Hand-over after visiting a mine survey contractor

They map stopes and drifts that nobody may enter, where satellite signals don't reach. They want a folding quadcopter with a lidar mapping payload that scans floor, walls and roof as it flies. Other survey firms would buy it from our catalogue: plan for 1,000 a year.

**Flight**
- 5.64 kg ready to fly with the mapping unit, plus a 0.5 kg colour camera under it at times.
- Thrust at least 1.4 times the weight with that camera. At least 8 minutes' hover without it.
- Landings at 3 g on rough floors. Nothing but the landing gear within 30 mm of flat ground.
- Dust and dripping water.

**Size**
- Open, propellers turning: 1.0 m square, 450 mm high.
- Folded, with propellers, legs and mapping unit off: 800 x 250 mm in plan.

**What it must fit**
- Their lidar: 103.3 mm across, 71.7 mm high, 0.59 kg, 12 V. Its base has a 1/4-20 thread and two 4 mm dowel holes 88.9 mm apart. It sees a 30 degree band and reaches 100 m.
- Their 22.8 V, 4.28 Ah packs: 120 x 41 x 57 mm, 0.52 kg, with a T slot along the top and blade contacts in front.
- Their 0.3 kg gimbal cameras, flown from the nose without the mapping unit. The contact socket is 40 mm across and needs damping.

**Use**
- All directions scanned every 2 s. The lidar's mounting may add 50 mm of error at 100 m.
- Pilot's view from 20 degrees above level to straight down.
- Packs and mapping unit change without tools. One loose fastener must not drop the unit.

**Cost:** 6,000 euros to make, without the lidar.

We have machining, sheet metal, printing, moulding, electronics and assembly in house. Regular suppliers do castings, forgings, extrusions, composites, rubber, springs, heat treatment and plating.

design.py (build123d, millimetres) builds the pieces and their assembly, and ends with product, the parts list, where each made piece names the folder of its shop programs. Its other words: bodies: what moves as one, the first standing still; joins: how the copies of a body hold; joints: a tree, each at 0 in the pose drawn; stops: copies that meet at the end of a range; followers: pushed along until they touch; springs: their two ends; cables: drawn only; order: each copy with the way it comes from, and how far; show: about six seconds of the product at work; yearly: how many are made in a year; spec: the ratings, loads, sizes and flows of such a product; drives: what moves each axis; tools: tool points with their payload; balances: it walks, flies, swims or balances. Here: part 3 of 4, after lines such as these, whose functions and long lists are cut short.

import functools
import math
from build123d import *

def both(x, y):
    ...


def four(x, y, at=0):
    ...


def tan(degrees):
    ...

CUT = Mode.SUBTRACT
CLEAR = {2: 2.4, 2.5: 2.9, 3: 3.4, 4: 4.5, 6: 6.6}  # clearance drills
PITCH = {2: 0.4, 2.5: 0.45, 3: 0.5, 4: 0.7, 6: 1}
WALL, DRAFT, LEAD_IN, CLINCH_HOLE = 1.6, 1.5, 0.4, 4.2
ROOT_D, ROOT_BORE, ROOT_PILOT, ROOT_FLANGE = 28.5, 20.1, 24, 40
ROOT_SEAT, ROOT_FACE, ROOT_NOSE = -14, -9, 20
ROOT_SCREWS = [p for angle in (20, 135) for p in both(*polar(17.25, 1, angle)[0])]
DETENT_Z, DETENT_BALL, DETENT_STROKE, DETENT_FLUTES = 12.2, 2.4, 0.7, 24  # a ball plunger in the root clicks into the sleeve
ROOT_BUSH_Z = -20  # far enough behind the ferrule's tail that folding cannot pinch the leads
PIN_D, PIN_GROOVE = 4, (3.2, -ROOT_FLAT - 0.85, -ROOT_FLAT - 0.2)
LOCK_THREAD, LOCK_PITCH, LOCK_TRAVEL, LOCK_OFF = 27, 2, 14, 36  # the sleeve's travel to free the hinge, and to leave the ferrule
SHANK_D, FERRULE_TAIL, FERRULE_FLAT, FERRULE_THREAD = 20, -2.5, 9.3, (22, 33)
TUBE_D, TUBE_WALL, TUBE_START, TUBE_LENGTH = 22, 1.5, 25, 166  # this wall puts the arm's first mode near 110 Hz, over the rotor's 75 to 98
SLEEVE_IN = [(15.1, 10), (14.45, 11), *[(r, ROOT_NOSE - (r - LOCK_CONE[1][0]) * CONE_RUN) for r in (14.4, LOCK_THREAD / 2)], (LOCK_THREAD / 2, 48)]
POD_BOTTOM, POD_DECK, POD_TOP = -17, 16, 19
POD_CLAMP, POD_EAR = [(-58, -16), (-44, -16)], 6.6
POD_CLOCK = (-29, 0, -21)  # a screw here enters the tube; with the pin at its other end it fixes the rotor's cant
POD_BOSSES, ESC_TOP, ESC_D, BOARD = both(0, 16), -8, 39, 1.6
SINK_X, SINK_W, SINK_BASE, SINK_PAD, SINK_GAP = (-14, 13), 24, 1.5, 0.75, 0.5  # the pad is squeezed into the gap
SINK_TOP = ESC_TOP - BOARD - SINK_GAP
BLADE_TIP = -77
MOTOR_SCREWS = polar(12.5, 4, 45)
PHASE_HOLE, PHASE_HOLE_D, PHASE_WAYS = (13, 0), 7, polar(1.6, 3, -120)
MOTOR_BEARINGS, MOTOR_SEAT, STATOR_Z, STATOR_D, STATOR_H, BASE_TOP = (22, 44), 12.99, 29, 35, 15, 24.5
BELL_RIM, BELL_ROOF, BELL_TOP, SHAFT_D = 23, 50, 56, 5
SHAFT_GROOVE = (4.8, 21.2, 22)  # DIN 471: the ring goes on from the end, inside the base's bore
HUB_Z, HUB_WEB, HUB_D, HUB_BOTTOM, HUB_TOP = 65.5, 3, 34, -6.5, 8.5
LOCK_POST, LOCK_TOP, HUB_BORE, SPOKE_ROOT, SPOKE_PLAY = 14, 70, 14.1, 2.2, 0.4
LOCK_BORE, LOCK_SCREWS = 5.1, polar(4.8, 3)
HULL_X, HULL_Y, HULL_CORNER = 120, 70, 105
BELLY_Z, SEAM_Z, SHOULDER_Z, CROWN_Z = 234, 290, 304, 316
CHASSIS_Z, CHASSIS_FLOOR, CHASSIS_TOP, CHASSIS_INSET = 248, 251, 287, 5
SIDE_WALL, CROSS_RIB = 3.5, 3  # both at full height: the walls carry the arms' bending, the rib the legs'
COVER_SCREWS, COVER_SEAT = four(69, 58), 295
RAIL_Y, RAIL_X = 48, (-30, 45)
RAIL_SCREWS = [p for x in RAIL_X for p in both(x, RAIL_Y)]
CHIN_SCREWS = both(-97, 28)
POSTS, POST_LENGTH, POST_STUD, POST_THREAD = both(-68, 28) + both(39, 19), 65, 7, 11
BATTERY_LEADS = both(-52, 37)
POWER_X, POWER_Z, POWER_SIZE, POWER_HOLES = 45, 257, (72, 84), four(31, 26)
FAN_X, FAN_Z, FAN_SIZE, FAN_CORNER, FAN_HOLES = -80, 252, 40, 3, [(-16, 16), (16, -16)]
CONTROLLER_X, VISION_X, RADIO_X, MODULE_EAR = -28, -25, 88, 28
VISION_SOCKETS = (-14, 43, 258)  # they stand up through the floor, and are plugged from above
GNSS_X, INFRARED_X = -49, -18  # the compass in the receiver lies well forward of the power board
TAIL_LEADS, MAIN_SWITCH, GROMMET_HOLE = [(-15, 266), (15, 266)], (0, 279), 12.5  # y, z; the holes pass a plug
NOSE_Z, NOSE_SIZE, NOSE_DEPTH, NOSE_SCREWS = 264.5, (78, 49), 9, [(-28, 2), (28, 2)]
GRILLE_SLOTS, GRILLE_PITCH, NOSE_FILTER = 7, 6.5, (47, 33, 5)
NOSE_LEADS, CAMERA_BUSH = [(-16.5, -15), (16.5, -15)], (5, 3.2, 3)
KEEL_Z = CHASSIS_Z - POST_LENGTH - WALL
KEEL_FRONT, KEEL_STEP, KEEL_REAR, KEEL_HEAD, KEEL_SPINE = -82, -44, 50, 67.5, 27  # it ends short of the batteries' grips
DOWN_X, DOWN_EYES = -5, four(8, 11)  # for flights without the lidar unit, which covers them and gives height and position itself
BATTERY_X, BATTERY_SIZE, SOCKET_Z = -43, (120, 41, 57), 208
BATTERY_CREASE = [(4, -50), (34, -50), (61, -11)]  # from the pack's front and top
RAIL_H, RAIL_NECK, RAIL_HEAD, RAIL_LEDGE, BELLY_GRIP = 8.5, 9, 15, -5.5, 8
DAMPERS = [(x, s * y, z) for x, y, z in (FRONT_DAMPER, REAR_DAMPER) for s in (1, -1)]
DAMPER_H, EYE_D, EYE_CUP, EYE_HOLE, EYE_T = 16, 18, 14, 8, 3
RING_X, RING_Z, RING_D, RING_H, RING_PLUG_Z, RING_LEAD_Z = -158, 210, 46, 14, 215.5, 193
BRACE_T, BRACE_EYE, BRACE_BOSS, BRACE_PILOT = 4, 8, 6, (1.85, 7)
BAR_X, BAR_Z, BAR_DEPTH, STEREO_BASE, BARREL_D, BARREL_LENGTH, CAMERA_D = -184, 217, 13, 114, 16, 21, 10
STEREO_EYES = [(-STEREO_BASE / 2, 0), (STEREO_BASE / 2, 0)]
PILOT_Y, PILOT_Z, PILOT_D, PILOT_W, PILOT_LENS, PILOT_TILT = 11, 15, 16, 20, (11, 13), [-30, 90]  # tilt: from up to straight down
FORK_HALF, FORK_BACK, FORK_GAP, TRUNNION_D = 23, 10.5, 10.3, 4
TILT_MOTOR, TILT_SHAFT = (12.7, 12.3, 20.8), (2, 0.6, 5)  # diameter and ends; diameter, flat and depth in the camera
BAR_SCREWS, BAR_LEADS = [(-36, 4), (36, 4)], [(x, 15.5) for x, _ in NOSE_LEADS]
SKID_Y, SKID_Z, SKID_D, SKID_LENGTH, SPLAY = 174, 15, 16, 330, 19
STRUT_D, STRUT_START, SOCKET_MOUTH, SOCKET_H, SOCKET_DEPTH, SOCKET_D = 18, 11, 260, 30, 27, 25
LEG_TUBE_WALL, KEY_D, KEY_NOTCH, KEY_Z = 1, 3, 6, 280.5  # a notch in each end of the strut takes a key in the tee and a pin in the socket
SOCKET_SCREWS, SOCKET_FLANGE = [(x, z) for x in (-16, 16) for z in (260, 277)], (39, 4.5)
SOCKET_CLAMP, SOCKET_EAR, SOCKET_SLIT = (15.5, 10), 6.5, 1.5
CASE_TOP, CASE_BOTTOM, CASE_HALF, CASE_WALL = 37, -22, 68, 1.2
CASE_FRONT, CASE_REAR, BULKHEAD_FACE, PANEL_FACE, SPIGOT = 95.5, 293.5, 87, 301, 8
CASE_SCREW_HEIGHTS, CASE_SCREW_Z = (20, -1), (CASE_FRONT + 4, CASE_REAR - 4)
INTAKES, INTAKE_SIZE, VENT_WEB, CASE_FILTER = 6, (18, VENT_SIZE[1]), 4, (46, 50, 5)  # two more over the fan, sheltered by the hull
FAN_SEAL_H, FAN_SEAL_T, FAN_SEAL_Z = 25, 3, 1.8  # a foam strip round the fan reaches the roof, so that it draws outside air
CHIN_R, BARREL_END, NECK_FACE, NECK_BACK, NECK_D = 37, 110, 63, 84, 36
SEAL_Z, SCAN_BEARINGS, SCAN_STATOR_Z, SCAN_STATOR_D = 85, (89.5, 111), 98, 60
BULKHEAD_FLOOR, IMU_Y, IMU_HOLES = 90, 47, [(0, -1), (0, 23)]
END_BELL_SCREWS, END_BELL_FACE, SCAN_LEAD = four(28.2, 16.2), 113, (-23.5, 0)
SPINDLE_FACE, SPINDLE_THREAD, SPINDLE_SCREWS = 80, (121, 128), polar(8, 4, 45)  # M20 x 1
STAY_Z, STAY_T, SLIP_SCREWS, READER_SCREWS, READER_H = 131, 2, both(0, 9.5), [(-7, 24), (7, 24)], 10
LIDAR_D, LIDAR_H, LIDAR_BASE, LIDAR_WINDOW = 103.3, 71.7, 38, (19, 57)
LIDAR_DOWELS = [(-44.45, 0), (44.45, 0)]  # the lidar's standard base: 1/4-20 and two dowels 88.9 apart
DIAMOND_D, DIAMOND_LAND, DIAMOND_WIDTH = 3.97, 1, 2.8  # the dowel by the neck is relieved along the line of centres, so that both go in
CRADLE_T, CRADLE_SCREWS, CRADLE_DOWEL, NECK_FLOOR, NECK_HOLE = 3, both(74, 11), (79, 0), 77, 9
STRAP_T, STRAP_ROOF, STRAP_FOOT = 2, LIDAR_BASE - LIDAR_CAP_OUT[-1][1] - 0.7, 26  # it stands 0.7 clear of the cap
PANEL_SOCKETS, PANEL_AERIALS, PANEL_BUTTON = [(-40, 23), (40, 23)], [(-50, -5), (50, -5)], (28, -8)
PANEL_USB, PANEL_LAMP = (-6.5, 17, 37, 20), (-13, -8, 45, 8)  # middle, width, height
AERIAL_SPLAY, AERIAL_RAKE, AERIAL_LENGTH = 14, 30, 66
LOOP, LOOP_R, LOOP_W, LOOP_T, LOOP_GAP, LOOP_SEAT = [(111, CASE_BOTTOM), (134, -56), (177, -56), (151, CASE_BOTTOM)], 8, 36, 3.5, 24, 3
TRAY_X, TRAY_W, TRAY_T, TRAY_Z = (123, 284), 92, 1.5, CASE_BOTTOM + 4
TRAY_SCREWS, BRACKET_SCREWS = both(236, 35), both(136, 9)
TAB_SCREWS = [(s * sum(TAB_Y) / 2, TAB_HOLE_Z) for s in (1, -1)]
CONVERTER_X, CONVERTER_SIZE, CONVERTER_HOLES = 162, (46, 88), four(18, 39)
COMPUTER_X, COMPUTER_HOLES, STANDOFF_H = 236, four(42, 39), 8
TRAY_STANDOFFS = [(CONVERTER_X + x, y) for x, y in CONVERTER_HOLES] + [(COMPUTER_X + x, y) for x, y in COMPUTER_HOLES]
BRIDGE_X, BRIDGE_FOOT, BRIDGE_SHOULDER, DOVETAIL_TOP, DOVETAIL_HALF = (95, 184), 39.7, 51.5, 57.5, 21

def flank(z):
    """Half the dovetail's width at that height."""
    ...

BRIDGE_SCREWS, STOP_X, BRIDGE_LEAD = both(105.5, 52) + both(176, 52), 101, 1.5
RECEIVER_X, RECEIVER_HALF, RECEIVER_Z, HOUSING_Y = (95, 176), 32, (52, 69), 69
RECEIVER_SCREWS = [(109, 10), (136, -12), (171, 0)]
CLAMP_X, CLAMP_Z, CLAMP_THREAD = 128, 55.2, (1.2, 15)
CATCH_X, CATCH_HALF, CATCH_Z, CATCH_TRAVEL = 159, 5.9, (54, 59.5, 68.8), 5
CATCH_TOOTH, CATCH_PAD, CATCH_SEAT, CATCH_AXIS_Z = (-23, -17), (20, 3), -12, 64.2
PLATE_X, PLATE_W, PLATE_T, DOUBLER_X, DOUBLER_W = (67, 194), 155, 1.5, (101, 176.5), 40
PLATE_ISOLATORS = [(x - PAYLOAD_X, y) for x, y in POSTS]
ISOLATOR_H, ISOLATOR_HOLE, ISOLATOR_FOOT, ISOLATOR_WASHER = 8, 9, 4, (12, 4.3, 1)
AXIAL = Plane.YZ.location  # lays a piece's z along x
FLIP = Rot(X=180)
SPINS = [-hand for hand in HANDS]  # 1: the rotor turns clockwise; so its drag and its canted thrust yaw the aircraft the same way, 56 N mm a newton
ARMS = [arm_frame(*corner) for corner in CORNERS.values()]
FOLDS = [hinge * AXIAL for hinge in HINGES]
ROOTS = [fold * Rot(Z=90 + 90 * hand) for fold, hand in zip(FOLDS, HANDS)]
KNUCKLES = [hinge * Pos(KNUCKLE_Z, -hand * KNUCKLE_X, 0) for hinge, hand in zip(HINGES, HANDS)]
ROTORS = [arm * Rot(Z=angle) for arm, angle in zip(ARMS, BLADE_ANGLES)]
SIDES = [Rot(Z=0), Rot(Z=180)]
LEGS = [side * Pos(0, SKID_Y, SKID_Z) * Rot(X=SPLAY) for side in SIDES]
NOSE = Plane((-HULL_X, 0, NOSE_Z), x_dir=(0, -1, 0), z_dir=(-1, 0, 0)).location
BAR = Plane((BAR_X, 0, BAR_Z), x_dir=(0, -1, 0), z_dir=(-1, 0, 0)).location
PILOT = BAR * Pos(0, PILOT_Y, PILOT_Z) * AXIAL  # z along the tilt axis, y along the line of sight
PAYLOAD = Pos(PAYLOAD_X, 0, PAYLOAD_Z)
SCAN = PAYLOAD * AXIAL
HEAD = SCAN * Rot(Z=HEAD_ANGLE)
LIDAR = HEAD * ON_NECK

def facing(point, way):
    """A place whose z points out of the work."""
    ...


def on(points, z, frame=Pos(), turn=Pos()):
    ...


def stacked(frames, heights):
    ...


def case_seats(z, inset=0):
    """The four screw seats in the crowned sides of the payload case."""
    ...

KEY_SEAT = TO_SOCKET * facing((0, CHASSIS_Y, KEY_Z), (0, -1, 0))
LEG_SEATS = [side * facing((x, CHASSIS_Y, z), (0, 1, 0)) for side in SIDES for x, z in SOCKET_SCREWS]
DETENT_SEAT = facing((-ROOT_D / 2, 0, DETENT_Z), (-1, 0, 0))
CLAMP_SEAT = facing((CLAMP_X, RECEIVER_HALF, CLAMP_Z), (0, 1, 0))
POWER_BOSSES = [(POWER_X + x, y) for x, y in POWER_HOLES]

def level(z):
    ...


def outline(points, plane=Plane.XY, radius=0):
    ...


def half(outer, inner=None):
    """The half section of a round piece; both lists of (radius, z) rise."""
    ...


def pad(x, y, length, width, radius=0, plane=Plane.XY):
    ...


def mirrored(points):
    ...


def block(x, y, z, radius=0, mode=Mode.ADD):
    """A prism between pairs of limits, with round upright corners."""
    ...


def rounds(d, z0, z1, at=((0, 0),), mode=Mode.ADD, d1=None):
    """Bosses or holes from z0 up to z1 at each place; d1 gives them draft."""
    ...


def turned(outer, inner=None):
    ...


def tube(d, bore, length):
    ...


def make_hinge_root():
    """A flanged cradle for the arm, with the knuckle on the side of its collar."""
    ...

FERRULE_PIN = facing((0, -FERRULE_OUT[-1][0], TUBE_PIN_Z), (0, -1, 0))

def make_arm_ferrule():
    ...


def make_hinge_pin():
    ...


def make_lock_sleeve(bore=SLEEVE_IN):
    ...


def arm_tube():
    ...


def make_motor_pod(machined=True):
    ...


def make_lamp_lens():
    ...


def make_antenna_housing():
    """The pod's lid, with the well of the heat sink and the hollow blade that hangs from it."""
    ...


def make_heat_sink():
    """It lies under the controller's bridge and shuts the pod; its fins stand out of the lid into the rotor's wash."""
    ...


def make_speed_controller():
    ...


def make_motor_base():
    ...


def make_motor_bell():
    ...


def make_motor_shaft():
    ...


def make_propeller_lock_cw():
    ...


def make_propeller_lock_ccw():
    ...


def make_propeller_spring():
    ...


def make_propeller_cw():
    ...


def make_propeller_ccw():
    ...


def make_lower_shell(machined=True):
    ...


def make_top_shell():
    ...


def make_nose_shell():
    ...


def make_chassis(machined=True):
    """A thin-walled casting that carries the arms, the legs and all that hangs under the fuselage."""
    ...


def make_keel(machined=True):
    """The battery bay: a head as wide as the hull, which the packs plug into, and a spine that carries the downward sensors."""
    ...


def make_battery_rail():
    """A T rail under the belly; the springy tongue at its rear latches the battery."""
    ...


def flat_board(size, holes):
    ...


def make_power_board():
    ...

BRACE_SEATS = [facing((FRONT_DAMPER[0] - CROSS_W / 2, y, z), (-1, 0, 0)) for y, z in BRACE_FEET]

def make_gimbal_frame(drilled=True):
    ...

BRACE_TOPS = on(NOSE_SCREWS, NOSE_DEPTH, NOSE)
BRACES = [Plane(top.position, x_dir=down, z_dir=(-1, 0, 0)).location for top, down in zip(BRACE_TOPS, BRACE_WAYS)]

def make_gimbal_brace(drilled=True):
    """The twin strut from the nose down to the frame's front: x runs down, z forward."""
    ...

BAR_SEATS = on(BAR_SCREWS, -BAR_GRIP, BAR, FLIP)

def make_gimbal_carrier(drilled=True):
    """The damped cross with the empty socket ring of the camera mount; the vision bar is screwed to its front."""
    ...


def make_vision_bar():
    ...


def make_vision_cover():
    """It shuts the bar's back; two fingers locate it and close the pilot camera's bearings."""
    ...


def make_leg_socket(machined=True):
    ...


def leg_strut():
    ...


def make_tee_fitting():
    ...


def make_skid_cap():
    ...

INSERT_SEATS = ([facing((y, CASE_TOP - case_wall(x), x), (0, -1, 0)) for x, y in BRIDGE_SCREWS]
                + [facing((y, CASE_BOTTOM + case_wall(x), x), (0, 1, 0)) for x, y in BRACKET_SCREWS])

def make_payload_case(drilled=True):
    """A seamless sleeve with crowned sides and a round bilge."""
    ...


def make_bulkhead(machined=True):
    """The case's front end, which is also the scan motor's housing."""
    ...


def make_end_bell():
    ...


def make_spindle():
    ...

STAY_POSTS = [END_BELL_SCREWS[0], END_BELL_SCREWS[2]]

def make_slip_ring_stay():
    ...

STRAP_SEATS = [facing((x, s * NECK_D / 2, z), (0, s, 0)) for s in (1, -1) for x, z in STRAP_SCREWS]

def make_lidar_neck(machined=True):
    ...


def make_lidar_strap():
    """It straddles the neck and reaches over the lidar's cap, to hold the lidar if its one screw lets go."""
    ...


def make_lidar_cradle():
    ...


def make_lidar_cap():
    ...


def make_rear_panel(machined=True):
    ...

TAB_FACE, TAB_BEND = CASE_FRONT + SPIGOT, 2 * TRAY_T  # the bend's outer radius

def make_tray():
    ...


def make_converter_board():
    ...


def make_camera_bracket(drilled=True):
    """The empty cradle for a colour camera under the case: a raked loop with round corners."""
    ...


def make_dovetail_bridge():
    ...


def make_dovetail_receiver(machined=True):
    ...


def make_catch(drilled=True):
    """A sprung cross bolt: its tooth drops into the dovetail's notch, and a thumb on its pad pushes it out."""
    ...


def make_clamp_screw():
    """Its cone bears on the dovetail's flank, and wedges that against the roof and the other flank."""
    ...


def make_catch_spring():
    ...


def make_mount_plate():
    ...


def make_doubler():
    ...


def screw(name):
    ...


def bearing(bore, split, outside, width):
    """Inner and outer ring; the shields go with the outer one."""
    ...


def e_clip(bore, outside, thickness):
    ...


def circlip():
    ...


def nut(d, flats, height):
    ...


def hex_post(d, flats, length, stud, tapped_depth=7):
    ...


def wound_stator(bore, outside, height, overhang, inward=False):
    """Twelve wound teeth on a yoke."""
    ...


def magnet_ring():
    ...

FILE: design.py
def battery():
    length, width, height = BATTERY_SIZE
    with BuildPart() as pack:
        block((0, length), (-width / 2, width / 2), (-height, -0.5))
        fillet(pack.edges().filter_by(Axis.Z).group_by(Axis.X)[-1], 6)
        fillet(pack.edges().filter_by(Axis.Z).group_by(Axis.X)[0], 3)
        chamfer(pack.edges().group_by(Axis.Z)[0], 2.5)
        block((0, length), (-RAIL_NECK / 2 - 0.2, RAIL_NECK / 2 + 0.2), (-RAIL_H, 0), mode=CUT)
        block((0, length), (-RAIL_HEAD / 2 - 0.2, RAIL_HEAD / 2 + 0.2), (-RAIL_H - 0.3, RAIL_LEDGE), mode=CUT)
        for s in (1, -1):  # it fits either side: contact slot, finger grip, raked crease and the seam of the end cap
            y, side = s * (RAIL_Y - BATTERY_LEADS[0][1]), Plane.XZ.offset(s * width / 2)
            block((0, 8), (y - 1.1, y + 1.1), (SOCKET_Z - BELLY_Z + 2, -8), mode=CUT)
            with BuildSketch(side):
                with Locations((length - 16, -height / 2)), GridLocations(4, 0, 4, 1):
                    SlotOverall(height - 22, 2, rotation=90)
                for start, end in zip(BATTERY_CREASE, BATTERY_CREASE[1:]):
                    SlotCenterPoint((Vector(start) + Vector(end)) / 2, end, 2.6)
                with Locations((length - 28, -height / 2)):
                    Rectangle(1, height)
            extrude(amount=1.2, both=True, mode=CUT)
            panel = [(8, -11), (52, -11), (30, -43), (8, -43)]
            extrude(outline(panel, side, 2), 0.6, both=True, mode=CUT)
        rounds(9, length - 0.8, length, on([(0, -40)], 0, AXIAL), CUT)  # button and charge lamps
        rounds(2.5, length - 0.8, length, on([(y, -28) for y in (-7.5, -2.5, 2.5, 7.5)], 0, AXIAL), CUT)
    return pack.part


def battery_socket():
    with BuildPart() as socket:
        block((-4, 9), (-5.05, 5.05), (0, 20))
        block((-4, 4.8), (-6.5, 6.5), (0, 20), 2)
        block((8, 9), (-6.5, 6.5), (0, 20))
        block((9, 16), (-1, 1), (2.5, 17.5))
    return socket.part


def module(length, width, height, fins=0, ears=False):
    with BuildPart() as unit:
        extrude(pad(0, 0, length, width, 2), height)
        if fins:
            with BuildSketch(level(height)), GridLocations(0, width / (fins + 1), 1, fins):
                Rectangle(length, width / (fins + 1) / 2)
            extrude(amount=-0.4 * height, mode=CUT)
        if ears:
            extrude(pad(0, 0, 9, 2 * MODULE_EAR + 8, 3), 2)
            rounds(CLEAR[3], 0, 2, both(0, MODULE_EAR), CUT)
    return unit.part


def sensor(length, width, height, eyes, d):
    """A module that lies behind a wall, with its eyes standing through it."""
    with BuildPart() as unit:
        extrude(pad(0, 0, length, width, 2), -height)
        rounds(d, 0, WALL + 0.5, eyes)
        rounds(d - 2.5, WALL, WALL + 0.5, eyes, CUT)
    return unit.part


def vision_processor():
    x, y, top = VISION_SOCKETS
    with BuildPart() as unit:
        add(FLIP * module(60, 46, 10, 7, True))
        block((x - VISION_X - 5, x - VISION_X + 5), (22, y + 7), (-2, 0))
        block((x - VISION_X - 5, x - VISION_X + 5), (y - 7, y + 7), (0, top - CHASSIS_Z), 1)
    return unit.part


def stereo_camera():
    """One eye, on the inside of its barrel's front."""
    r = CAMERA_D / 2
    return turned([(5.9, -8), (5.9, 0), (r, 0), (r, WALL), (r - 0.8, WALL), (r - 1, 0.8), (2, 1.3)])


def tilt_shaft_section(z, play=0):
    d, flat, _ = TILT_SHAFT
    with BuildSketch(level(z)) as section:
        Circle(d / 2 + play)
        with Locations((flat + play, 0)):
            Rectangle(d, 2 * d, align=(Align.MIN, Align.CENTER), mode=CUT)
    return section.sketch


def pilot_camera():
    """A drum with the lens in its side: a D socket in one end, and a hollow trunnion for the lead on the other."""
    (d, reach), end, ahead = PILOT_LENS, PILOT_W / 2, [facing((0, 0, 0), (0, 1, 0))]
    with BuildPart() as camera:
        rounds(PILOT_D, -end, end)
        chamfer(camera.edges().filter_by(GeomType.CIRCLE), 0.6)
        rounds(d, 0, reach, ahead)
        rounds(d - 4, reach - 0.8, reach, ahead, CUT, d1=d - 2)
        rounds(TRUNNION_D, -end - 3, -end)
        rounds(2, -end - 3, -end, mode=CUT)
        extrude(tilt_shaft_section(end, 0.02), -TILT_SHAFT[2], mode=CUT)
    return camera.part


def tilt_servo():
    """Case and output shaft."""
    d, face, back = TILT_MOTOR
    with BuildPart() as case:
        rounds(d, face, back)
        rounds(TRUNNION_D, FORK_GAP + 0.2, face)
        rounds(TILT_SHAFT[0] + 0.04, FORK_GAP, face + 4, mode=CUT)
    with BuildPart() as shaft:
        rounds(TILT_SHAFT[0], PILOT_W / 2, face + 4)
        extrude(tilt_shaft_section(PILOT_W / 2), 0.5 - TILT_SHAFT[2])
    return case.part, shaft.part


def plunger():
    """Case and ball of the detent, on the root's surface."""
    with BuildPart() as case:
        revolve(half([(1.5, -4.1), (1.5, -0.7), (1.8, -0.7), (1.8, -0.1)]), Axis.Z)
        rounds(DETENT_BALL + 0.05, DETENT_STROKE - DETENT_BALL - 0.8, 0, mode=CUT)
    with BuildPart() as ball, Locations((0, 0, DETENT_STROKE - DETENT_BALL / 2)):
        Sphere(DETENT_BALL / 2)
    return case.part, ball.part


def edge_strip():
    with BuildPart() as strip:
        block((-2.7, 2.7), (-50, 50), (-4, 1.2))
        block((-CROSS_RIB / 2, CROSS_RIB / 2), (-50, 50), (-4, 0), mode=CUT)
    return strip.part

def lead_seal():
    with BuildPart() as seal:
        rounds(PHASE_HOLE_D, 0, BASE_TOP - POD_TOP)
        rounds(1.8, 0, BASE_TOP - POD_TOP, PHASE_WAYS, CUT)
    return seal.part


def fan():
    with BuildPart() as unit:
        extrude(pad(0, 0, FAN_SIZE, FAN_SIZE, FAN_CORNER), 10)
        rounds(37, 0, 10, mode=CUT)
        rounds(18, 0, 10)
        with Locations((0, 0, 5)), PolarLocations(13.5, 7):
            Box(11, 8, 0.8, rotation=(35, 0, 0))
        rounds(CLEAR[3], 0, 10, four(16, 16), CUT)
    return unit.part


def fan_seal():
    with BuildPart() as seal:
        extrude(pad(0, 0, FAN_SIZE + 2 * FAN_SEAL_T, FAN_SIZE + 2 * FAN_SEAL_T, FAN_CORNER + FAN_SEAL_T), FAN_SEAL_H)
        extrude(pad(0, 0, FAN_SIZE, FAN_SIZE, FAN_CORNER), FAN_SEAL_H, mode=CUT)
    return seal.part


def damper_ball():
    h, r = DAMPER_H / 2, EYE_HOLE / 2
    upper = [(8, 2), (6.8, 4.6), (5, 6.2), (6.5, 6.6), (6.5, h), (r, h), (r, h + EYE_T), (4.8, h + EYE_T), (3.8, h + EYE_T + 2)]
    with BuildPart() as ball:
        revolve(half([(x, -z) for x, z in reversed(upper)] + upper), Axis.Z)
        rounds(4.5, -DAMPER_H, DAMPER_H, mode=CUT)
    return ball.part


def isolator():
    """Grommet and flanged sleeve: the plate rests on the grommet's foot, and that on a washer too large to pass its hole."""
    r, rim, top = ISOLATOR_HOLE / 2, ISOLATOR_WASHER[0] / 2, PLATE_T + ISOLATOR_H - 1
    rubber = turned([(rim, -ISOLATOR_FOOT), (7, 0), (r, 0), (r, PLATE_T), (7, PLATE_T), (rim, top)], [(3, -ISOLATOR_FOOT), (3, top)])
    sleeve = turned([(3, -ISOLATOR_FOOT), (3, top), (rim, top), (rim, top + 1)], [(2.15, -ISOLATOR_FOOT), (2.15, top + 1)])
    return rubber, sleeve


def snap_in(outside, bore=None):
    """A part whose barb catches behind the wall of a grommet hole."""
    r = GROMMET_HOLE / 2
    return turned([(r, -3.6), (r + 0.5, -2.3), (r, -2.3), (r, 0.25), (r + 2, 0.25), (r + 2, 1.5), *outside], bore)


def grommet():
    return snap_in([(3.5, 8)], [(2.05, -3.6), (2.05, 8)])


def dowel(d, length):
    return turned([(d / 2, 0), (d / 2, length)])


def diamond_pin(d, length, shank):
    """A dowel that bears on two lands only, toward +y and -y, beyond its round shank."""
    land = [(x, math.sqrt(DIAMOND_D ** 2 - DIAMOND_LAND ** 2) / 2) for x in (DIAMOND_LAND / 2, d)]
    with BuildPart() as pin:
        rounds(d, 0, shank)
        rounds(DIAMOND_D, shank, length)
        for side in SIDES:
            extrude(side * outline([(DIAMOND_WIDTH / 2, 0), *mirrored(land)], level(shank)), length - shank, (0, 0, 1), mode=CUT)
    return pin.part


def round_connector():
    return turned([(4.5, -11), (4.5, 0), (7, 0), (7, 1.5), (4.8, 1.5), (4.8, 12), (4, 12), (4, 20), (3, 25)])


def main_switch():
    with BuildPart() as switch:
        add(snap_in([(4.5, 1.5), (4.5, 3)]))
        rounds(11, -14, 0)
    return switch.part


def lidar_base():
    with BuildPart() as base:
        revolve(half([(LIDAR_D / 2 - 1, 0), (LIDAR_D / 2, 1), (LIDAR_D / 2, LIDAR_WINDOW[0])]), Axis.Z)
        block((49, 60), (-8, 8), (2, 15), 2)  # cable outlet
        rounds(98, 9, LIDAR_WINDOW[0], mode=CUT)
        rounds(12, 9, 40)
        rounds(6.35, 0, 7.5, mode=CUT)
        rounds(4.05, 0, 5.5, LIDAR_DOWELS, CUT)
    return base.part


def lidar_top():
    z = LIDAR_WINDOW[1]
    return turned([(LIDAR_D / 2, z), (LIDAR_D / 2, LIDAR_H)], [(49, z), (49, LIDAR_H - 3), (0, LIDAR_H - 3), (0, LIDAR_H)])


def lidar_rotor():
    with BuildPart() as rotor:
        rounds(88, 9.1, 64)
        rounds(12.1, 9.1, 40.1, mode=CUT)
        block((32, 50), (-40, 40), (21, 55), mode=CUT)
        rounds(26, 32, 36, on([(-14, 38), (14, 38)], 0, AXIAL))  # sending and receiving lens
    return rotor.part


def slip_ring_body():
    with BuildPart() as body:
        rounds(12.5, 109, STAY_Z + STAY_T)
        rounds(24, STAY_Z + STAY_T, STAY_Z + STAY_T + 2)
        rounds(CLEAR[2], STAY_Z, STAY_Z + 5, SLIP_SCREWS, CUT)
        rounds(7, 109, 125.1, mode=CUT)
    return body.part


def locknut():
    with BuildPart() as nut:
        add(tube(32, 20, 6))
        with PolarLocations(16, 4):
            Box(4, 4, 12, mode=CUT)
    return nut.part


def screwed_block(x, y, height, holes):
    with BuildPart() as unit:
        block(x, y, (0, height), 1.5)
        rounds(2.2, 0, height, holes, CUT)
    return unit.part


def computer():
    with BuildPart() as unit:
        add(flat_board((94, 88), COMPUTER_HOLES))
        with Locations((0, 0, BOARD)):
            add(module(70, 62, 16, fins=9))
        rounds(7, BOARD, BOARD + 16, FAN_HOLES)
        rounds(3, BOARD + 10, BOARD + 16, FAN_HOLES, CUT)
        block((-36, 36), (-11, 11), (-3, 0))  # the storage card
    return unit.part


def panel_insert(window, depth, covers):
    _, _, width, height = window
    with BuildPart() as unit:
        extrude(pad(0, 0, width - 0.1, height - 0.1, 2.5), -depth)
        extrude(pad(0, 0, width + 3, height + 3, 3), 2 if covers else 0.8)
        if covers:
            block((-0.3, 0.3), (-height, height), (1, 2), mode=CUT)
    return unit.part


def aerial():
    with BuildPart() as whip:
        revolve(half([(3.175, -6), (3.175, 0), (4, 0), (4, 3), (4.8, 3), (4.8, 20)]), Axis.Z)
        with Locations(Pos(0, 0, 20) * Rot(X=90 - AERIAL_RAKE)):
            add(turned([(4.2, -6), (5.2, -5), (5.2, 18), (3.8, 32), (3.5, AERIAL_LENGTH - 2), (2, AERIAL_LENGTH)]))
    return whip.part


# ---- Where the screws sit: name, then size and places
SOCKETS = [leg * Pos(0, 0, SOCKET_MOUTH) for leg in LEGS]
PANEL = SCAN * Pos(0, 0, PANEL_FACE)
BOARDS_Z, PLATE_Z = TRAY_Z + STANDOFF_H, RECEIVER_Z[1]
COMPUTER = PAYLOAD * Pos(COMPUTER_X, 0, BOARDS_Z)
FANS = [Pos(FAN_X, 0, FAN_Z), COMPUTER * Pos(0, 0, BOARD + 16)]
IMU = SCAN * Pos(IMU_Y, 0, BULKHEAD_FLOOR)
DETENTS = [root * DETENT_SEAT for root in ROOTS]
ISOLATORS = on(PLATE_ISOLATORS, PLATE_Z, PAYLOAD)
CLAMP = PAYLOAD * facing((CLAMP_X, flank(CLAMP_Z), CLAMP_Z), (0, 1, 0))
CATCH_COIL = PAYLOAD * facing((CATCH_X, CATCH_SEAT, CATCH_AXIS_Z), (0, -1, 0))
TAIL_SEATS = [AXIAL * Pos(y, z, HULL_X - (SEAM_Z - z) * tan(DRAFT)) for y, z in TAIL_LEADS + [MAIN_SWITCH]]
KEEL_SEAT = facing((KEEL_FRONT + (BELLY_Z - RING_LEAD_Z) * tan(DRAFT), 0, RING_LEAD_Z), (-1, 0, 0))
CLOCKWISE, ANTICLOCKWISE = ([rotor for rotor, spin in zip(ROTORS, SPINS) if spin == sense] for sense in (1, -1))
# Everything here shakes: each screw, post and nut in a metal thread is set with medium threadlocker. Cover, rail, chin and nose screws,
# which clamp the shells' bosses, carry a dry nylon patch in its place.
SCREWS = {
    "Root screw": ("ISO4762 M3x12", [p for root in ROOTS for p in on(ROOT_SCREWS, ROOT_FACE, root)]),
    "Motor screw": ("ISO4762 M3x8", [p for arm in ARMS for p in on(MOTOR_SCREWS, POD_DECK, arm, FLIP)]),
    "Lock screw": ("ISO4762 M2x20", [p for rotor in ROTORS for p in on(LOCK_SCREWS, LOCK_TOP, rotor)]),
    "Lid screw": ("TAPPING 2.2x16", [p for arm in ARMS for p in on(POD_BOSSES, POD_BOTTOM - WALL, arm, FLIP)]),
    "Clocking screw": ("TAPPING 2.2x13", [arm * Pos(*POD_CLOCK) * FLIP for arm in ARMS]),
    "Pod screw": ("TAPPING 2.2x13", [p for arm in ARMS for p in on(POD_CLAMP, POD_EAR, arm * Plane.XZ.location)]),
    "Socket screw": ("ISO4762 M3x10", stacked(LEG_SEATS, [SOCKET_FLANGE[1]])),
    "Leg clamp screw": ("ISO4762 M3x12", [socket * AXIAL * Pos(*SOCKET_CLAMP, SOCKET_EAR) for socket in SOCKETS]),
    "Cover screw": ("ISO4762 M3x16", on(COVER_SCREWS, COVER_SEAT)),
    "Rail screw": ("ISO10642 M3x25", on(RAIL_SCREWS, BELLY_Z - BELLY_GRIP, turn=FLIP)),
    "Nose screw": ("ISO4762 M3x25", stacked(BRACE_TOPS, [BRACE_BOSS])),
    "Brace screw": ("TAPPING 2.2x16", BRACE_SEATS),
    "Bar screw": ("TAPPING 2.2x19", BAR_SEATS),
    "Chin screw": ("ISO4762 M3x25", on(CHIN_SCREWS, BELLY_Z - BELLY_GRIP, turn=FLIP)),
    "Module screw": ("ISO7380 M3x5", on(both(VISION_X, MODULE_EAR) + both(RADIO_X, MODULE_EAR), CHASSIS_Z - 2, turn=FLIP)),
    "Power board screw": ("ISO7380 M3x8", on(POWER_BOSSES, POWER_Z + BOARD)),
    "Fan screw": ("ISO4762 M3x14", [p for place in FANS for p in on(FAN_HOLES, 10, place)]),
    "Isolator screw": ("ISO7380 M4x25", on(PLATE_ISOLATORS, PLATE_Z - ISOLATOR_FOOT - ISOLATOR_WASHER[2], PAYLOAD, FLIP)),
    "Receiver screw": ("ISO7380 M6x12", on(RECEIVER_SCREWS, PLATE_Z + 2 * PLATE_T, PAYLOAD)),
    "Bridge screw": ("ISO7380 M3x6", on(BRIDGE_SCREWS, BRIDGE_FOOT, PAYLOAD)),
    "Stop screw": ("ISO4762 M3x4", on([(STOP_X, 0)], DOVETAIL_TOP, PAYLOAD)),
    "Case screw": ("ISO7045 M2x6", [SCAN * seat for z in CASE_SCREW_Z for seat in case_seats(z)]),
    "Tray screw": ("ISO7380 M3x6", on(TRAY_SCREWS, CASE_BOTTOM, PAYLOAD, FLIP)),
    "Tab screw": ("ISO4762 M2.5x6", on(TAB_SCREWS, TAB_FACE + TRAY_T, SCAN)),
    "Bracket screw": ("ISO7380 M3x6", on(BRACKET_SCREWS, CASE_BOTTOM - LOOP_SEAT, PAYLOAD, FLIP)),
    "Board screw": ("ISO7380 M3x6", on(TRAY_STANDOFFS, BOARDS_Z + BOARD, PAYLOAD)),
    "End bell screw": ("ISO4762 M2.5x8", on(END_BELL_SCREWS[1::2], END_BELL_FACE, SCAN)),
    "Stay screw": ("ISO4762 M2.5x6", on(STAY_POSTS, STAY_Z + STAY_T, SCAN)),
    "Slip ring screw": ("ISO4762 M2x4", on(SLIP_SCREWS, STAY_Z + STAY_T + 2, SCAN)),
    "Reader screw": ("ISO4762 M2x14", on(READER_SCREWS, END_BELL_FACE + READER_H, SCAN)),
    "Sensor screw": ("ISO4762 M2x12", on(IMU_HOLES, 9, IMU)),
    "Neck screw": ("ISO4762 M3x8", on(SPINDLE_SCREWS, NECK_FLOOR, HEAD, FLIP)),
    "Strap screw": ("ISO7380 M3x6", stacked([HEAD * seat for seat in STRAP_SEATS], [STRAP_T])),
    "Cradle screw": ("ISO7380 M4x12", on(CRADLE_SCREWS, -CRADLE_T, LIDAR, FLIP)),
}


def screws(name):
    size, places = SCREWS[name]
    return copies(screw(size), places)


def copies(piece, places, shift=Pos()):
    return [place * shift * piece for place in places]


if __name__ == "__main__":
    motor_inner, motor_outer = bearing(SHAFT_D, 7.6, 13, 4)
    scan_inner, scan_outer = bearing(20, 23.8, 32, 7)
    detent_case, detent_ball = plunger()
    isolator_rubber, isolator_sleeve = isolator()
    servo_case, servo_shaft = tilt_servo()
    assembly = Compound(children=[
        Pos() * make_chassis(),  # Chassis-1
        Pos() * make_top_shell(),  # Top shell-1
        Pos() * make_lower_shell(),  # Lower shell-1
        NOSE * make_nose_shell(),  # Nose shell-1
        NOSE * Pos(0, 5, NOSE_DEPTH) * module(*NOSE_FILTER),  # Nose filter-1
        Pos() * make_keel(),  # Keel-1
        *copies(make_battery_rail(), on(both(0, RAIL_Y), BELLY_Z)),  # Battery rail
        *copies(battery(), on(both(BATTERY_X, RAIL_Y), BELLY_Z)),  # Battery
        *copies(battery_socket(), on(BATTERY_LEADS, SOCKET_Z)),  # Battery socket
        *copies(hex_post(4, 7, POST_LENGTH, POST_STUD, POST_THREAD), on(POSTS, CHASSIS_Z, turn=FLIP)),  # Belly post
        *copies(nut(4, 7, 3.2), on(POSTS, CHASSIS_FLOOR)),  # Post nut
        Pos(0, 0, CHASSIS_TOP) * edge_strip(),  # Edge strip-1
        Pos(POWER_X, 0, POWER_Z) * make_power_board(),  # Power board-1
        Pos(CONTROLLER_X, 0, CHASSIS_FLOOR) * module(44, 38, 4),  # Damping pad-1
        Pos(CONTROLLER_X, 0, CHASSIS_FLOOR + 4) * module(48, 42, 16),  # Flight controller-1
        Pos(VISION_X, 0, CHASSIS_Z) * vision_processor(),  # Vision processor-1
        Pos(RADIO_X, 0, CHASSIS_Z) * FLIP * module(36, 46, 10, 7, True),  # Radio-1
        Pos(GNSS_X, 0, CROWN_Z - WALL) * FLIP * module(44, 44, 9),  # Satellite receiver-1
        Pos(INFRARED_X, 0, CROWN_Z - WALL) * sensor(12, 24, 6, both(0, 6), 6),  # Infrared sensor-1
        Pos(DOWN_X, 0, KEEL_Z + WALL) * FLIP * sensor(32, 40, 10, DOWN_EYES, 12),  # Downward sensor-1
        *copies(fan(), FANS),  # Fan
        *copies(grommet(), TAIL_SEATS[:2] + [KEEL_SEAT]),  # Grommet
        TAIL_SEATS[2] * main_switch(),  # Main switch-1
        Pos() * make_gimbal_frame(),  # Gimbal frame-1
        Pos() * make_gimbal_carrier(),  # Gimbal carrier-1
        *copies(make_gimbal_brace(), BRACES),  # Gimbal brace
        Pos(RING_X, 0, RING_Z + RING_H - 2) * turned([(12, -9), (12, -4), (20, -4), (20, 0)]),  # Gimbal socket-1
        BAR * make_vision_bar(),  # Vision bar-1
        BAR * make_vision_cover(),  # Vision cover-1
        *copies(stereo_camera(), on(STEREO_EYES, BARREL_LENGTH - WALL, BAR)),  # Stereo camera
        PILOT * pilot_camera(),  # Pilot camera-1
        PILOT * servo_case,  # Tilt servo-1
        PILOT * servo_shaft,  # Tilt servo shaft-1
        *copies(tube(*CAMERA_BUSH), on(BAR_LEADS, -CAMERA_BUSH[2], BAR) + on(NOSE_LEADS, NOSE_DEPTH - WALL, NOSE)),  # Camera bush
        *copies(damper_ball(), [Pos(*p) for p in DAMPERS]),  # Damper ball
        *copies(make_leg_socket(), SOCKETS),  # Leg socket
        *copies(dowel(KEY_D, 12), SOCKETS, KEY_SEAT * FLIP),  # Leg key
        *copies(leg_strut(), LEGS, Pos(0, 0, STRUT_START)),  # Leg strut
        *copies(make_tee_fitting(), LEGS),  # Tee fitting
        *copies(tube(SKID_D, SKID_D - 2 * LEG_TUBE_WALL, SKID_LENGTH), LEGS, AXIAL * Pos(0, 0, -SKID_LENGTH / 2)),  # Skid
        *copies(make_skid_cap(), [leg * end for leg in LEGS for end in SIDES], AXIAL * Pos(0, 0, SKID_LENGTH / 2)),  # Skid cap
        *copies(make_hinge_root(), ROOTS),  # Hinge root
        *copies(detent_case, DETENTS),  # Detent case
        *copies(detent_ball, DETENTS),  # Detent ball
        *copies(make_hinge_pin(), KNUCKLES),  # Hinge pin
        *copies(e_clip(3.2, 7, 0.6), stacked(KNUCKLES, [PIN_GROOVE[1] + 0.05])),  # Hinge clip
        *copies(tube(9, 4.3, 0.5), stacked(KNUCKLES, [FERRULE_FLAT, -FERRULE_FLAT - 0.5])),  # Friction washer
        *copies(tube(ROOT_PILOT, 14, 3), stacked(FOLDS, [ROOT_BUSH_Z])),  # Root bush
        *copies(make_arm_ferrule(), ROOTS),  # Arm ferrule
        *copies(turned([(7, FERRULE_TAIL), (7, TUBE_START)], [(6.6, FERRULE_TAIL), (5.8, FERRULE_TAIL + 2), (5.8, TUBE_START)]), FOLDS),  # Ferrule bush
        *copies(make_lock_sleeve(), FOLDS),  # Lock sleeve
        *copies(arm_tube(), stacked(FOLDS, [TUBE_START])),  # Arm tube
        *copies(dowel(2, 4), ROOTS, FERRULE_PIN * FLIP),  # Tube pin
        *copies(make_motor_pod(), ARMS),  # Motor pod
        *copies(make_lamp_lens(), ARMS, AXIAL * Pos(0, 0, 20.4)),  # Lamp lens
        *copies(make_speed_controller(), stacked(ARMS, [ESC_TOP - BOARD])),  # Speed controller
        *copies(module(SINK_X[1] - SINK_X[0], SINK_W, SINK_PAD), ARMS, Pos(sum(SINK_X) / 2, 0, SINK_TOP)),  # Thermal pad
        *copies(make_heat_sink(), stacked(ARMS, [SINK_TOP])),  # Heat sink
        *copies(make_antenna_housing(), ARMS),  # Antenna housing
        *copies(module(5.8, 14, 50), ARMS, Pos(15, 0, BLADE_TIP + WALL)),  # Link antenna
        *copies(make_motor_base(), ARMS),  # Motor base
        *copies(lead_seal(), ARMS, Pos(*PHASE_HOLE, POD_TOP)),  # Lead seal
        *copies(wound_stator(16, STATOR_D, STATOR_H, 2.5), stacked(ARMS, [STATOR_Z])),  # Motor stator
        *copies(motor_outer, stacked(ARMS, MOTOR_BEARINGS)),  # Motor bearing outer
        *copies(motor_inner, stacked(ARMS, MOTOR_BEARINGS)),  # Motor bearing inner
        *copies(magnet_ring(), stacked(ROTORS, [STATOR_Z - 1])),  # Magnet ring
        *copies(make_motor_bell(), ROTORS),  # Motor bell
        *copies(make_motor_shaft(), ROTORS),  # Motor shaft
        *copies(circlip(), stacked(ARMS, [SHAFT_GROOVE[2] - 0.6])),  # Shaft clip
        *copies(make_propeller_lock_cw(), CLOCKWISE),  # Propeller lock CW
        *copies(make_propeller_lock_ccw(), ANTICLOCKWISE),  # Propeller lock CCW
        *copies(make_propeller_spring(), stacked(ROTORS, [BELL_TOP])),  # Propeller spring
        *copies(make_propeller_cw(), stacked(CLOCKWISE, [HUB_Z])),  # Propeller CW
        *copies(make_propeller_ccw(), stacked(ANTICLOCKWISE, [HUB_Z])),  # Propeller CCW
        *copies(isolator_rubber, ISOLATORS),  # Isolator
        *copies(isolator_sleeve, ISOLATORS),  # Isolator sleeve
        *copies(tube(*ISOLATOR_WASHER), stacked(ISOLATORS, [-ISOLATOR_FOOT - ISOLATOR_WASHER[2]])),  # Isolator washer
        PAYLOAD * Pos(0, 0, PLATE_Z) * make_mount_plate(),  # Mount plate-1
        PAYLOAD * Pos(0, 0, PLATE_Z + PLATE_T) * make_doubler(),  # Doubler-1
        PAYLOAD * make_dovetail_receiver(),  # Dovetail receiver-1
        PAYLOAD * make_catch(),  # Catch-1
        CATCH_COIL * make_catch_spring(),  # Catch spring-1
        CLAMP * make_clamp_screw(),  # Clamp screw-1
        PAYLOAD * make_dovetail_bridge(),  # Dovetail bridge-1
        SCAN * make_payload_case(),  # Payload case-1
        PAYLOAD * Pos(COMPUTER_X, 0, CASE_TOP) * module(*CASE_FILTER),  # Case filter-1
        SCAN * make_bulkhead(),  # Bulkhead-1
        SCAN * make_end_bell(),  # End bell-1
        SCAN * Pos(*SCAN_LEAD, BARREL_END) * tube(PHASE_HOLE_D, 5.8, 5.5),  # Lead bush-1
        SCAN * make_rear_panel(),  # Rear panel-1
        PAYLOAD * make_camera_bracket(),  # Camera bracket-1
        SCAN * Pos(0, 0, SEAL_Z) * turned([(16, 0), (16, 4)], [(12.6, 0), (12, 0.8), (12, 1.4), (13.5, 2.2), (13.5, 4)]),  # Lip seal-1
        *copies(scan_outer, stacked([SCAN], SCAN_BEARINGS)),  # Scan bearing outer
        *copies(scan_inner, stacked([SCAN], SCAN_BEARINGS)),  # Scan bearing inner
        SCAN * Pos(0, 0, SCAN_STATOR_Z) * wound_stator(36, SCAN_STATOR_D - 0.04, 8, -0.3, True),  # Scan stator-1
        HEAD * turned([(11.5, 96.5), (11.5, 98.5), (17.5, 98.5), (17.5, 106)], [(10.02, 96.5), (10.02, 106)]),  # Scan rotor-1
        HEAD * make_spindle(),  # Spindle-1
        HEAD * turned([(11.5, 118), (11.5, 119), (18, 119), (18, 122)], [(10.02, 118), (10.02, 122)]),  # Encoder ring-1
        SCAN * Pos(0, 0, END_BELL_FACE) * screwed_block((-10, 10), (18.8, 28), READER_H, READER_SCREWS),  # Encoder reader-1
        HEAD * Pos(0, 0, 122) * locknut(),  # Locknut-1
        *copies(hex_post(2.5, 4, STAY_Z - END_BELL_FACE, 8), on(STAY_POSTS, END_BELL_FACE, SCAN)),  # Stay post
        SCAN * Pos(0, 0, STAY_Z) * make_slip_ring_stay(),  # Slip ring stay-1
        SCAN * slip_ring_body(),  # Slip ring body-1
        HEAD * turned([(3.47, 100), (3.47, 125)]),  # Slip ring rotor-1
        IMU * screwed_block((-6, 5), (-4, 26), 9, IMU_HOLES),  # Inertial sensor-1
        HEAD * make_lidar_neck(),  # Lidar neck-1
        HEAD * make_lidar_strap(),  # Lidar strap-1
        HEAD * Pos(0, 0, NECK_FLOOR) * tube(NECK_HOLE, 6, SPINDLE_FACE - NECK_FLOOR),  # Neck bush-1
        LIDAR * Pos(0, 0, -CRADLE_T) * make_lidar_cradle(),  # Lidar cradle-1
        LIDAR * Pos(*CRADLE_DOWEL, -CRADLE_T) * dowel(3, 8),  # Neck dowel-1
        LIDAR * Pos(*LIDAR_DOWELS[0], -CRADLE_T) * dowel(4, 8),  # Lidar dowel-1
        LIDAR * Pos(*LIDAR_DOWELS[1], -CRADLE_T) * diamond_pin(4, 8, CRADLE_T),  # Diamond pin-1
        LIDAR * Pos(0, 0, -CRADLE_T) * FLIP * screw("ISO7380 6.35x9.5"),  # Lidar screw-1
        LIDAR * lidar_base(),  # Lidar base-1
        LIDAR * Pos(0, 0, LIDAR_WINDOW[0]) * tube(101, 97, LIDAR_WINDOW[1] - LIDAR_WINDOW[0]),  # Lidar window-1
        LIDAR * lidar_top(),  # Lidar top-1
        LIDAR * lidar_rotor(),  # Lidar rotor-1
        LIDAR * make_lidar_cap(),  # Lidar cap-1
        PAYLOAD * Pos(0, 0, TRAY_Z) * make_tray(),  # Tray-1
        *copies(tube(4.2, 3, STANDOFF_H), on(TRAY_STANDOFFS, TRAY_Z, PAYLOAD)),  # Standoff
        *copies(turned([(2.1, -0.9), (2.1, 0), (3.15, 0), (3.15, 1.5)], [(1.5, -0.9), (1.5, 1.5)]), on(TRAY_SCREWS, TRAY_Z, PAYLOAD, FLIP)),  # Clinch nut
        *copies(turned([(2.1, -1.2), (2.1, 0), (3.15, 0), (3.15, 2)], [(1.5, -1.2), (1.5, 2)]), [SCAN * seat for seat in INSERT_SEATS]),  # Case insert
        PAYLOAD * Pos(CONVERTER_X, 0, BOARDS_Z) * make_converter_board(),  # Converter board-1
        COMPUTER * computer(),  # Computer-1
        FANS[1] * Pos(0, 0, FAN_SEAL_Z) * fan_seal(),  # Fan seal-1
        PANEL * Pos(*PANEL_USB[:2]) * panel_insert(PANEL_USB, 13, True),  # USB socket-1
        PANEL * Pos(*PANEL_LAMP[:2]) * panel_insert(PANEL_LAMP, 6, False),  # Light bar-1
        PANEL * Pos(*PANEL_BUTTON) * turned([(6, -12), (6, 0), (7, 0), (6.5, 1.5), (4, 1.5), (4, 2)]),  # Power button-1
        PANEL * Pos(*PANEL_SOCKETS[0]) * round_connector(),  # Serial connector-1
        PANEL * Pos(*PANEL_SOCKETS[1]) * round_connector(),  # Supply connector-1
        *copies(aerial(), [PANEL * Pos(y, z) * Rot(Z=math.copysign(AERIAL_SPLAY, y)) for y, z in PANEL_AERIALS]),  # Aerial
        *screws("Root screw"),  # Root screw
        *screws("Motor screw"),  # Motor screw
        *screws("Lock screw"),  # Lock screw
        *screws("Lid screw"),  # Lid screw
        *screws("Pod screw"),  # Pod screw
        *screws("Clocking screw"),  # Clocking screw
        *screws("Socket screw"),  # Socket screw
        *screws("Leg clamp screw"),  # Leg clamp screw
        *screws("Cover screw"),  # Cover screw
        *screws("Rail screw"),  # Rail screw
        *screws("Nose screw"),  # Nose screw
        *screws("Chin screw"),  # Chin screw
        *screws("Brace screw"),  # Brace screw
        *screws("Bar screw"),  # Bar screw
        *screws("Module screw"),  # Module screw
        *screws("Power board screw"),  # Power board screw
        *screws("Fan screw"),  # Fan screw
        *screws("Isolator screw"),  # Isolator screw
        *screws("Receiver screw"),  # Receiver screw
        *screws("Bridge screw"),  # Bridge screw
        *screws("Stop screw"),  # Stop screw
        *screws("Case screw"),  # Case screw
        *screws("Tray screw"),  # Tray screw
        *screws("Tab screw"),  # Tab screw
        *screws("Bracket screw"),  # Bracket screw
        *screws("Board screw"),  # Board screw
        *screws("End bell screw"),  # End bell screw
        *screws("Stay screw"),  # Stay screw
        *screws("Slip ring screw"),  # Slip ring screw
        *screws("Reader screw"),  # Reader screw
        *screws("Sensor screw"),  # Sensor screw
        *screws("Neck screw"),  # Neck screw
        *screws("Strap screw"),  # Strap screw
        *screws("Cradle screw"),  # Cradle screw
    ])


# ---- The product
def spot(frame, *point):
    return [round(v, 3) for v in (frame * Pos(*point)).position]


def way(frame, *direction):
    return [round(v, 5) for v in ((frame * Pos(*direction)).position - frame.position).normalized()]

def names(piece, count=None, group=0):
    count = count or len(SCREWS[piece][1])
    return [f"{piece}-{group * count + k + 1}" for k in range(count)]


def ones(*pieces, n=1):
    return [f"{piece}-{n}" for piece in pieces]


def put(what, direction=None, travel=40, frame=Pos(), **more):
    step = {"put": [what] if isinstance(what, str) else what, **more}
    return {**step, "from": way(frame, *direction), "travel": travel} if direction else step


def thread(male, d, start, end, pitch=None, at=(0, 0)):
    return {"male": male, "d": d, "pitch": pitch or PITCH[d], "from": [*at, start], "to": [*at, end]}


def unit(name, grams, finish="black plastic", **more):
    return {"bought": name, "grams": grams, "finish": finish, **more}


def run(body, frame, *stations):
    return [[body, spot(frame, *point), way(frame, *direction)] for point, direction in stations]


def cable(d, through, colour="black"):
    return {"d": d, "finish": f"{colour} rubber", "through": through}


def twisted(first, last, *stations):
    """The stations of a red and a black core that wind round that line; first and last lead from its ends to the red one."""
    line = Edge.make_spline([Vector(point) for point, _ in stations], [Vector(direction).normalized() for _, direction in stations])
    steps, first, last = round(4 * line.length / LAY), Vector(first), Vector(last)
    shares, across, frames = [k / steps for k in range(steps + 1)], first, []
    for share in shares:
        along = line % share
        across = across - along * across.dot(along)
        frames.append(Plane(line @ share, x_dir=across, z_dir=along))
    end = frames[-1].to_local_coords(line @ 1 + last)
    turn = math.atan2(end.Y, end.X) + 2 * math.pi * round(line.length / LAY)
    cores = []
    for r in (first.length, -first.length):
        slope = r * turn / line.length
        cores.append([(tuple((frame.location * Rot(Z=math.degrees(turn * share)) * Pos(r, 0, 0)).position),
                       way(frame.location * Rot(Z=math.degrees(turn * share)), 0, slope, 1)) for frame, share in zip(frames, shares)])
    return cores


LAY = 40  # the heavy pairs are twisted, so that their field cancels before it reaches the compass
UP, DOWN, AFT, FORE, RIGHT, LEFT = (0, 0, 1), (0, 0, -1), (1, 0, 0), (-1, 0, 0), (0, 1, 0), (0, -1, 0)
ALU, HARD_ALU, PROFILE, SHEET, NYLON = "aluminium 6061-T6", "aluminium 7075-T6", "aluminium 6063-T6", "aluminium 5052-H32", "PA6-GF30"
GREY, BLACK, ANODISED, TUBING = "#4b4d52 plastic", "#232427 plastic", "#3a3b3f anodised", "#333437 anodised"
MADE = {
    "Chassis": ("aluminium A356", "aluminium"), "Top shell": ("PC-ABS", GREY), "Lower shell": ("PC-ABS", GREY), "Nose shell": ("PC-ABS", BLACK),
    "Keel": (NYLON, GREY), "Battery rail": (NYLON, BLACK), "Power board": ("FR4", "green plastic"),
    "Gimbal frame": (NYLON, GREY), "Gimbal brace": (NYLON, GREY), "Gimbal carrier": (NYLON, GREY),
    "Vision bar": ("PC-ABS", GREY), "Vision cover": ("PC-ABS", GREY),
    "Leg socket": (ALU, ANODISED), "Tee fitting": (NYLON, BLACK), "Skid cap": ("rubber EPDM", "black rubber"),
    "Hinge root": (HARD_ALU, ANODISED), "Hinge pin": ("stainless steel 420", "stainless steel"), "Arm ferrule": (HARD_ALU, ANODISED),
    "Lock sleeve": (NYLON, BLACK), "Motor pod": (NYLON, GREY), "Lamp lens": ("PC", "#d9542b plastic"),
    "Speed controller": ("FR4", "green plastic"), "Heat sink": (PROFILE, "#26272a anodised"), "Antenna housing": (NYLON, GREY),
    "Motor base": (ALU, ANODISED), "Motor bell": (ALU, ANODISED), "Motor shaft": ("stainless steel 420", "stainless steel"),
    "Propeller lock CW": (ALU, "#26272a anodised"), "Propeller lock CCW": (ALU, "aluminium"), "Propeller spring": ("stainless steel 304", "stainless steel"),
    "Propeller CW": (NYLON, GREY), "Propeller CCW": (NYLON, GREY),
    "Mount plate": (SHEET, TUBING), "Doubler": (SHEET, TUBING),
    "Dovetail receiver": (ALU, "#26272a anodised"), "Catch": (ALU, ANODISED), "Catch spring": ("stainless steel 304", "stainless steel"),
    "Clamp screw": ("stainless steel 303", "stainless steel"),
    "Payload case": (NYLON, "#2c2d30 plastic"),
    "Dovetail bridge": (PROFILE, ANODISED), "Bulkhead": (ALU, ANODISED),
    "End bell": (ALU, ANODISED), "Rear panel": (ALU, ANODISED), "Camera bracket": (NYLON, GREY), "Spindle": (HARD_ALU, "aluminium"),
    "Slip ring stay": (SHEET, "aluminium"), "Lidar neck": (ALU, ANODISED), "Lidar cradle": (HARD_ALU, "#8d9096 anodised"),
    "Lidar strap": (SHEET, ANODISED), "Lidar cap": ("PC-ABS", "#566069 plastic"), "Tray": (SHEET, "aluminium"), "Converter board": ("FR4", "green plastic"),
}
ROTOR_MOTOR = "frameless outrunner motor set 3515, 12 slots 14 poles, 22.8 V 20 A, 320 rpm/V"
SCAN_MOTOR = "frameless torque motor 60 x 8, 12 V 2 A peak, 0.25 N m/A, 5.5 ohm"
PLUNGER, BUSHING = "press-in ball plunger 3 x 4, stainless, 2 to 3.5 N", "fail-safe grommet isolator 14 x 12.5 with flanged sleeve, M4, 15 N static"
LIDAR_UNIT = "16-channel lidar, light version, 12 V 8 W, IP67, with its own motor"
TILT_SERVO = "micro geared servo motor 12.7 x 8.5 with driver and angle sensor, 5 V 0.5 W"
SLIP_RING, ENCODER = "capsule slip ring 12.5 mm, 12 ways, 2 A, Ethernet", "absolute magnetic ring encoder, 17 bit, 5 V"
PIECES = {
    **{name: {"folder": name.lower().replace(" ", "_"), "material": material, "finish": finish} for name, (material, finish) in MADE.items()},
    **{name: {"bought": size, "finish": "stainless steel"} for name, (size, _) in SCREWS.items()},
    "Hinge clip": {"bought": "DIN6799 3.2"}, "Post nut": {"bought": "ISO4032 M4"}, "Friction washer": {"bought": "DIN137 M4"},
    "Motor bearing inner": {"bought": "BEARING 695"}, "Motor bearing outer": {"bought": "BEARING 695"},
    "Scan bearing inner": {"bought": "BEARING 6804"}, "Scan bearing outer": {"bought": "BEARING 6804"},
    "Neck dowel": {"bought": "ISO2338 3x8"}, "Lidar dowel": {"bought": "ISO2338 4x8"},
    "Diamond pin": unit("diamond dowel pin 4 m6 x 8, hardened and ground, head 3.97 with 1 mm lands", 0.6, "stainless steel"),
    "Tube pin": {"bought": "ISO2338 2x4"}, "Leg key": {"bought": "ISO2338 3x12"},
    **{name: unit(f"roll-wrapped carbon-fibre tube {size}, twill, cut and machined to order", grams, "#2c2d30 plastic", material="carbon fibre")
       for name, size, grams in (("Arm tube", "22 x 19 x 166", 25), ("Leg strut", "18 x 16 x 276", 23), ("Skid", "16 x 14 x 330", 24))},
    "Detent case": unit(PLUNGER, 0.1, "stainless steel"), "Detent ball": unit(PLUNGER, 0.06, "stainless steel"),
    "Thermal pad": unit("ultra-soft thermal gap pad 27 x 24 x 0.75, 3 W/m K", 1.4, "grey rubber", material="silicone"),
    "Edge strip": unit("rubber edge trim for a 3 mm edge, 100 long", 1.9, "black rubber", material="rubber"),
    "Lead seal": unit("three-way wire seal 7 x 5.5 for 1.8 mm leads", 0.2, "black rubber", material="silicone"),
    "Standoff": {"bought": "STANDOFF M3x8"}, "Clinch nut": {"bought": "CLINCH M3"},
    "Case insert": unit("flanged knurled brass insert M3 for thin plastic walls", 0.5, "brass", threads=[thread(False, 3, -1.2, 2)]),
    "Shaft clip": unit("retaining ring DIN 471, 5 x 0.6", 0.07, "stainless steel"),
    "Lidar screw": unit("button head screw 1/4-20 x 3/8", 3, "stainless steel", threads=[thread(True, 6.35, 0, -9.5, 1.27)]),
    "Belly post": unit("hexagon spacer M4 x 65, male-female, aluminium", 7.3, "aluminium",
                       threads=[thread(True, 4, 0, -POST_STUD), thread(False, 4, POST_LENGTH, POST_LENGTH - POST_THREAD)]),
    "Stay post": unit("hexagon spacer M2.5 x 18, male-female, aluminium", 0.7, "aluminium", threads=[thread(True, 2.5, 0, -8), thread(False, 2.5, 18, 11)]),
    "Locknut": unit("slotted bearing locknut KM4, M20 x 1", 19, "steel", threads=[thread(False, 20, 0, 5, 1)]),
    "Isolator": unit(BUSHING, 1.4, "black rubber", material="silicone"), "Isolator sleeve": unit(BUSHING, 0.7, "aluminium"),
    "Isolator washer": unit("large washer ISO 7093, 4.3 x 12 x 1", 0.8, "stainless steel"),
    "Damper ball": unit("gimbal damper ball 16 mm", 3, "black rubber", material="silicone"),
    "Grommet": unit("split strain relief grommet, 12.5 mm hole, 4 mm cable", 1.3, "black rubber", material="rubber"),
    **{f"{place} bush": unit(f"rubber cable grommet sleeve {size}", grams, "black rubber", material="rubber") for place, size, grams in (
        ("Root", "24 x 14 x 3", 1.1), ("Ferrule", "14 x 11.6 x 27.5, bell-mouthed", 1.5), ("Lead", "7 x 5.8 x 5.5", 0.1), ("Neck", "9 x 6 x 3", 0.1),
        ("Camera", "5 x 3.2 x 3", 0.05))},
    "Lip seal": unit("low-drag lip seal G 24x32x4", 3, "black rubber", material="rubber NBR"),
    "Battery": unit("hard-case lithium polymer battery 6S 22.8 V 4280 mAh with protection, thermistor and heater", 520, "#5d6066 plastic"),
    "Battery socket": unit("blade connector for the battery, 60 A, two poles and data", 8),
    "Damping pad": unit("self-adhesive damping pad 44 x 38 x 4", 4, "grey rubber", material="silicone"),
    "Flight controller": unit("flight controller with two inertial units and barometers, 5 V 2 W", 46),
    "Vision processor": unit("vision processor module with heat sink, 5 V 4 W", 45, "aluminium"),
    "Radio": unit("2.4 and 5.8 GHz radio link module with heat sink, 5 V 4 W", 30, "aluminium"),
    "Satellite receiver": unit("GNSS receiver with patch antenna and compass, 5 V 0.3 W", 28),
    "Infrared sensor": unit("infrared range sensor, 5 V 0.1 W", 3), "Stereo camera": unit("global-shutter camera module, 5 V 0.25 W", 3, "#17424b plastic"),
    "Downward sensor": unit("stereo camera and ultrasonic sensor module, 5 V 0.7 W", 18), "Pilot camera": unit("pilot camera, 5 V 0.8 W", 8),
    "Tilt servo": unit(TILT_SERVO, 3.5, "steel"), "Tilt servo shaft": unit(TILT_SERVO, 0.3, "steel"),
    "Gimbal socket": unit("camera gimbal contact socket", 7),
    "Fan": unit("fan 40 x 10, 5 V 0.6 W", 14), "Link antenna": unit("dual-band dipole antenna insert", 3),
    "Fan seal": unit("self-adhesive closed-cell foam strip 25 x 3, 165 long", 1.5, "black rubber", material="foam"),
    **{f"{place} filter": unit(f"self-adhesive open-cell foam filter pad {size}", grams, "black rubber", material="foam")
       for place, size, grams in (("Nose", "47 x 33 x 5", 0.3), ("Case", "46 x 50 x 5", 0.4))},
    "Motor stator": unit(ROTOR_MOTOR, 72, "copper"), "Magnet ring": unit(ROTOR_MOTOR, 38, "steel"),
    "Scan stator": unit(SCAN_MOTOR, 62, "copper"), "Scan rotor": unit(SCAN_MOTOR, 28, "steel"),
    "Encoder ring": unit(ENCODER, 8, "steel"), "Encoder reader": unit("read head for the ring encoder, 5 V 0.5 W", 4),
    "Slip ring body": unit(SLIP_RING, 7), "Slip ring rotor": unit(SLIP_RING, 3, "brass"),
    "Inertial sensor": unit("inertial sensor module, 5 V 0.3 W", 8, "aluminium"),
    "Lidar base": unit(LIDAR_UNIT, 190, "aluminium", threads=[thread(False, 6.35, 0, 7.5, 1.27)]),
    "Lidar window": unit(LIDAR_UNIT, 35, "#17424b plastic"), "Lidar top": unit(LIDAR_UNIT, 75, "aluminium"), "Lidar rotor": unit(LIDAR_UNIT, 290),
    "Computer": unit("single-board computer with heat sink, Wi-Fi and 480 GB storage, 12-50 V 35 W", 150, "aluminium",
                     threads=[thread(False, 3, BOARD + 16, BOARD + 10, at=p) for p in FAN_HOLES]),
    "USB socket": unit("double USB 3 panel socket with dust covers", 10, "#45464a plastic"),
    "Light bar": unit("LED light bar, 5 V 0.3 W", 3, "white plastic"),
    "Power button": unit("push button M12 x 0.75, 2 A", 4, "stainless steel", threads=[thread(True, 12, 0, -8, 0.75)]),
    "Main switch": unit("sealed snap-in push switch, latching, 12.5 mm hole, 50 V 0.1 A", 3),
    **{f"{use} connector": unit(f"push-pull connector M9, socket with plug, {kind}", 9, "stainless steel", threads=[thread(True, 9, 0, -8, 0.5)])
       for use, kind in (("Serial", "5 poles, key G, 50 V 2 A"), ("Supply", "2 poles, key A, 50 V 8 A"))},  # neither plug enters the other socket
    "Aerial": unit("Wi-Fi whip antenna on an SMA bulkhead jack", 8, threads=[thread(True, 6.35, 0, -6, 0.706)]),
}
PIECES["Arm ferrule"]["threads"] = [thread(True, LOCK_THREAD, *FERRULE_THREAD, LOCK_PITCH)]
PIECES["Clamp screw"]["threads"] = [thread(True, 4, *CLAMP_THREAD)]
PIECES["Dovetail receiver"]["threads"] = [{**thread(False, 4, 0, 0), "from": spot(CLAMP_SEAT, 0, 0, 0), "to": spot(CLAMP_SEAT, 0, 0, -11)}]
PIECES["Spindle"]["threads"] = [thread(True, 20, *SPINDLE_THREAD, 1)]
PIECES["Lock sleeve"]["threads"] = [thread(False, LOCK_THREAD, SLEEVE_IN[-2][1], SLEEVE_IN[-1][1], LOCK_PITCH)]

LIDAR_CASE = ones("Lidar base", "Lidar window", "Lidar top")
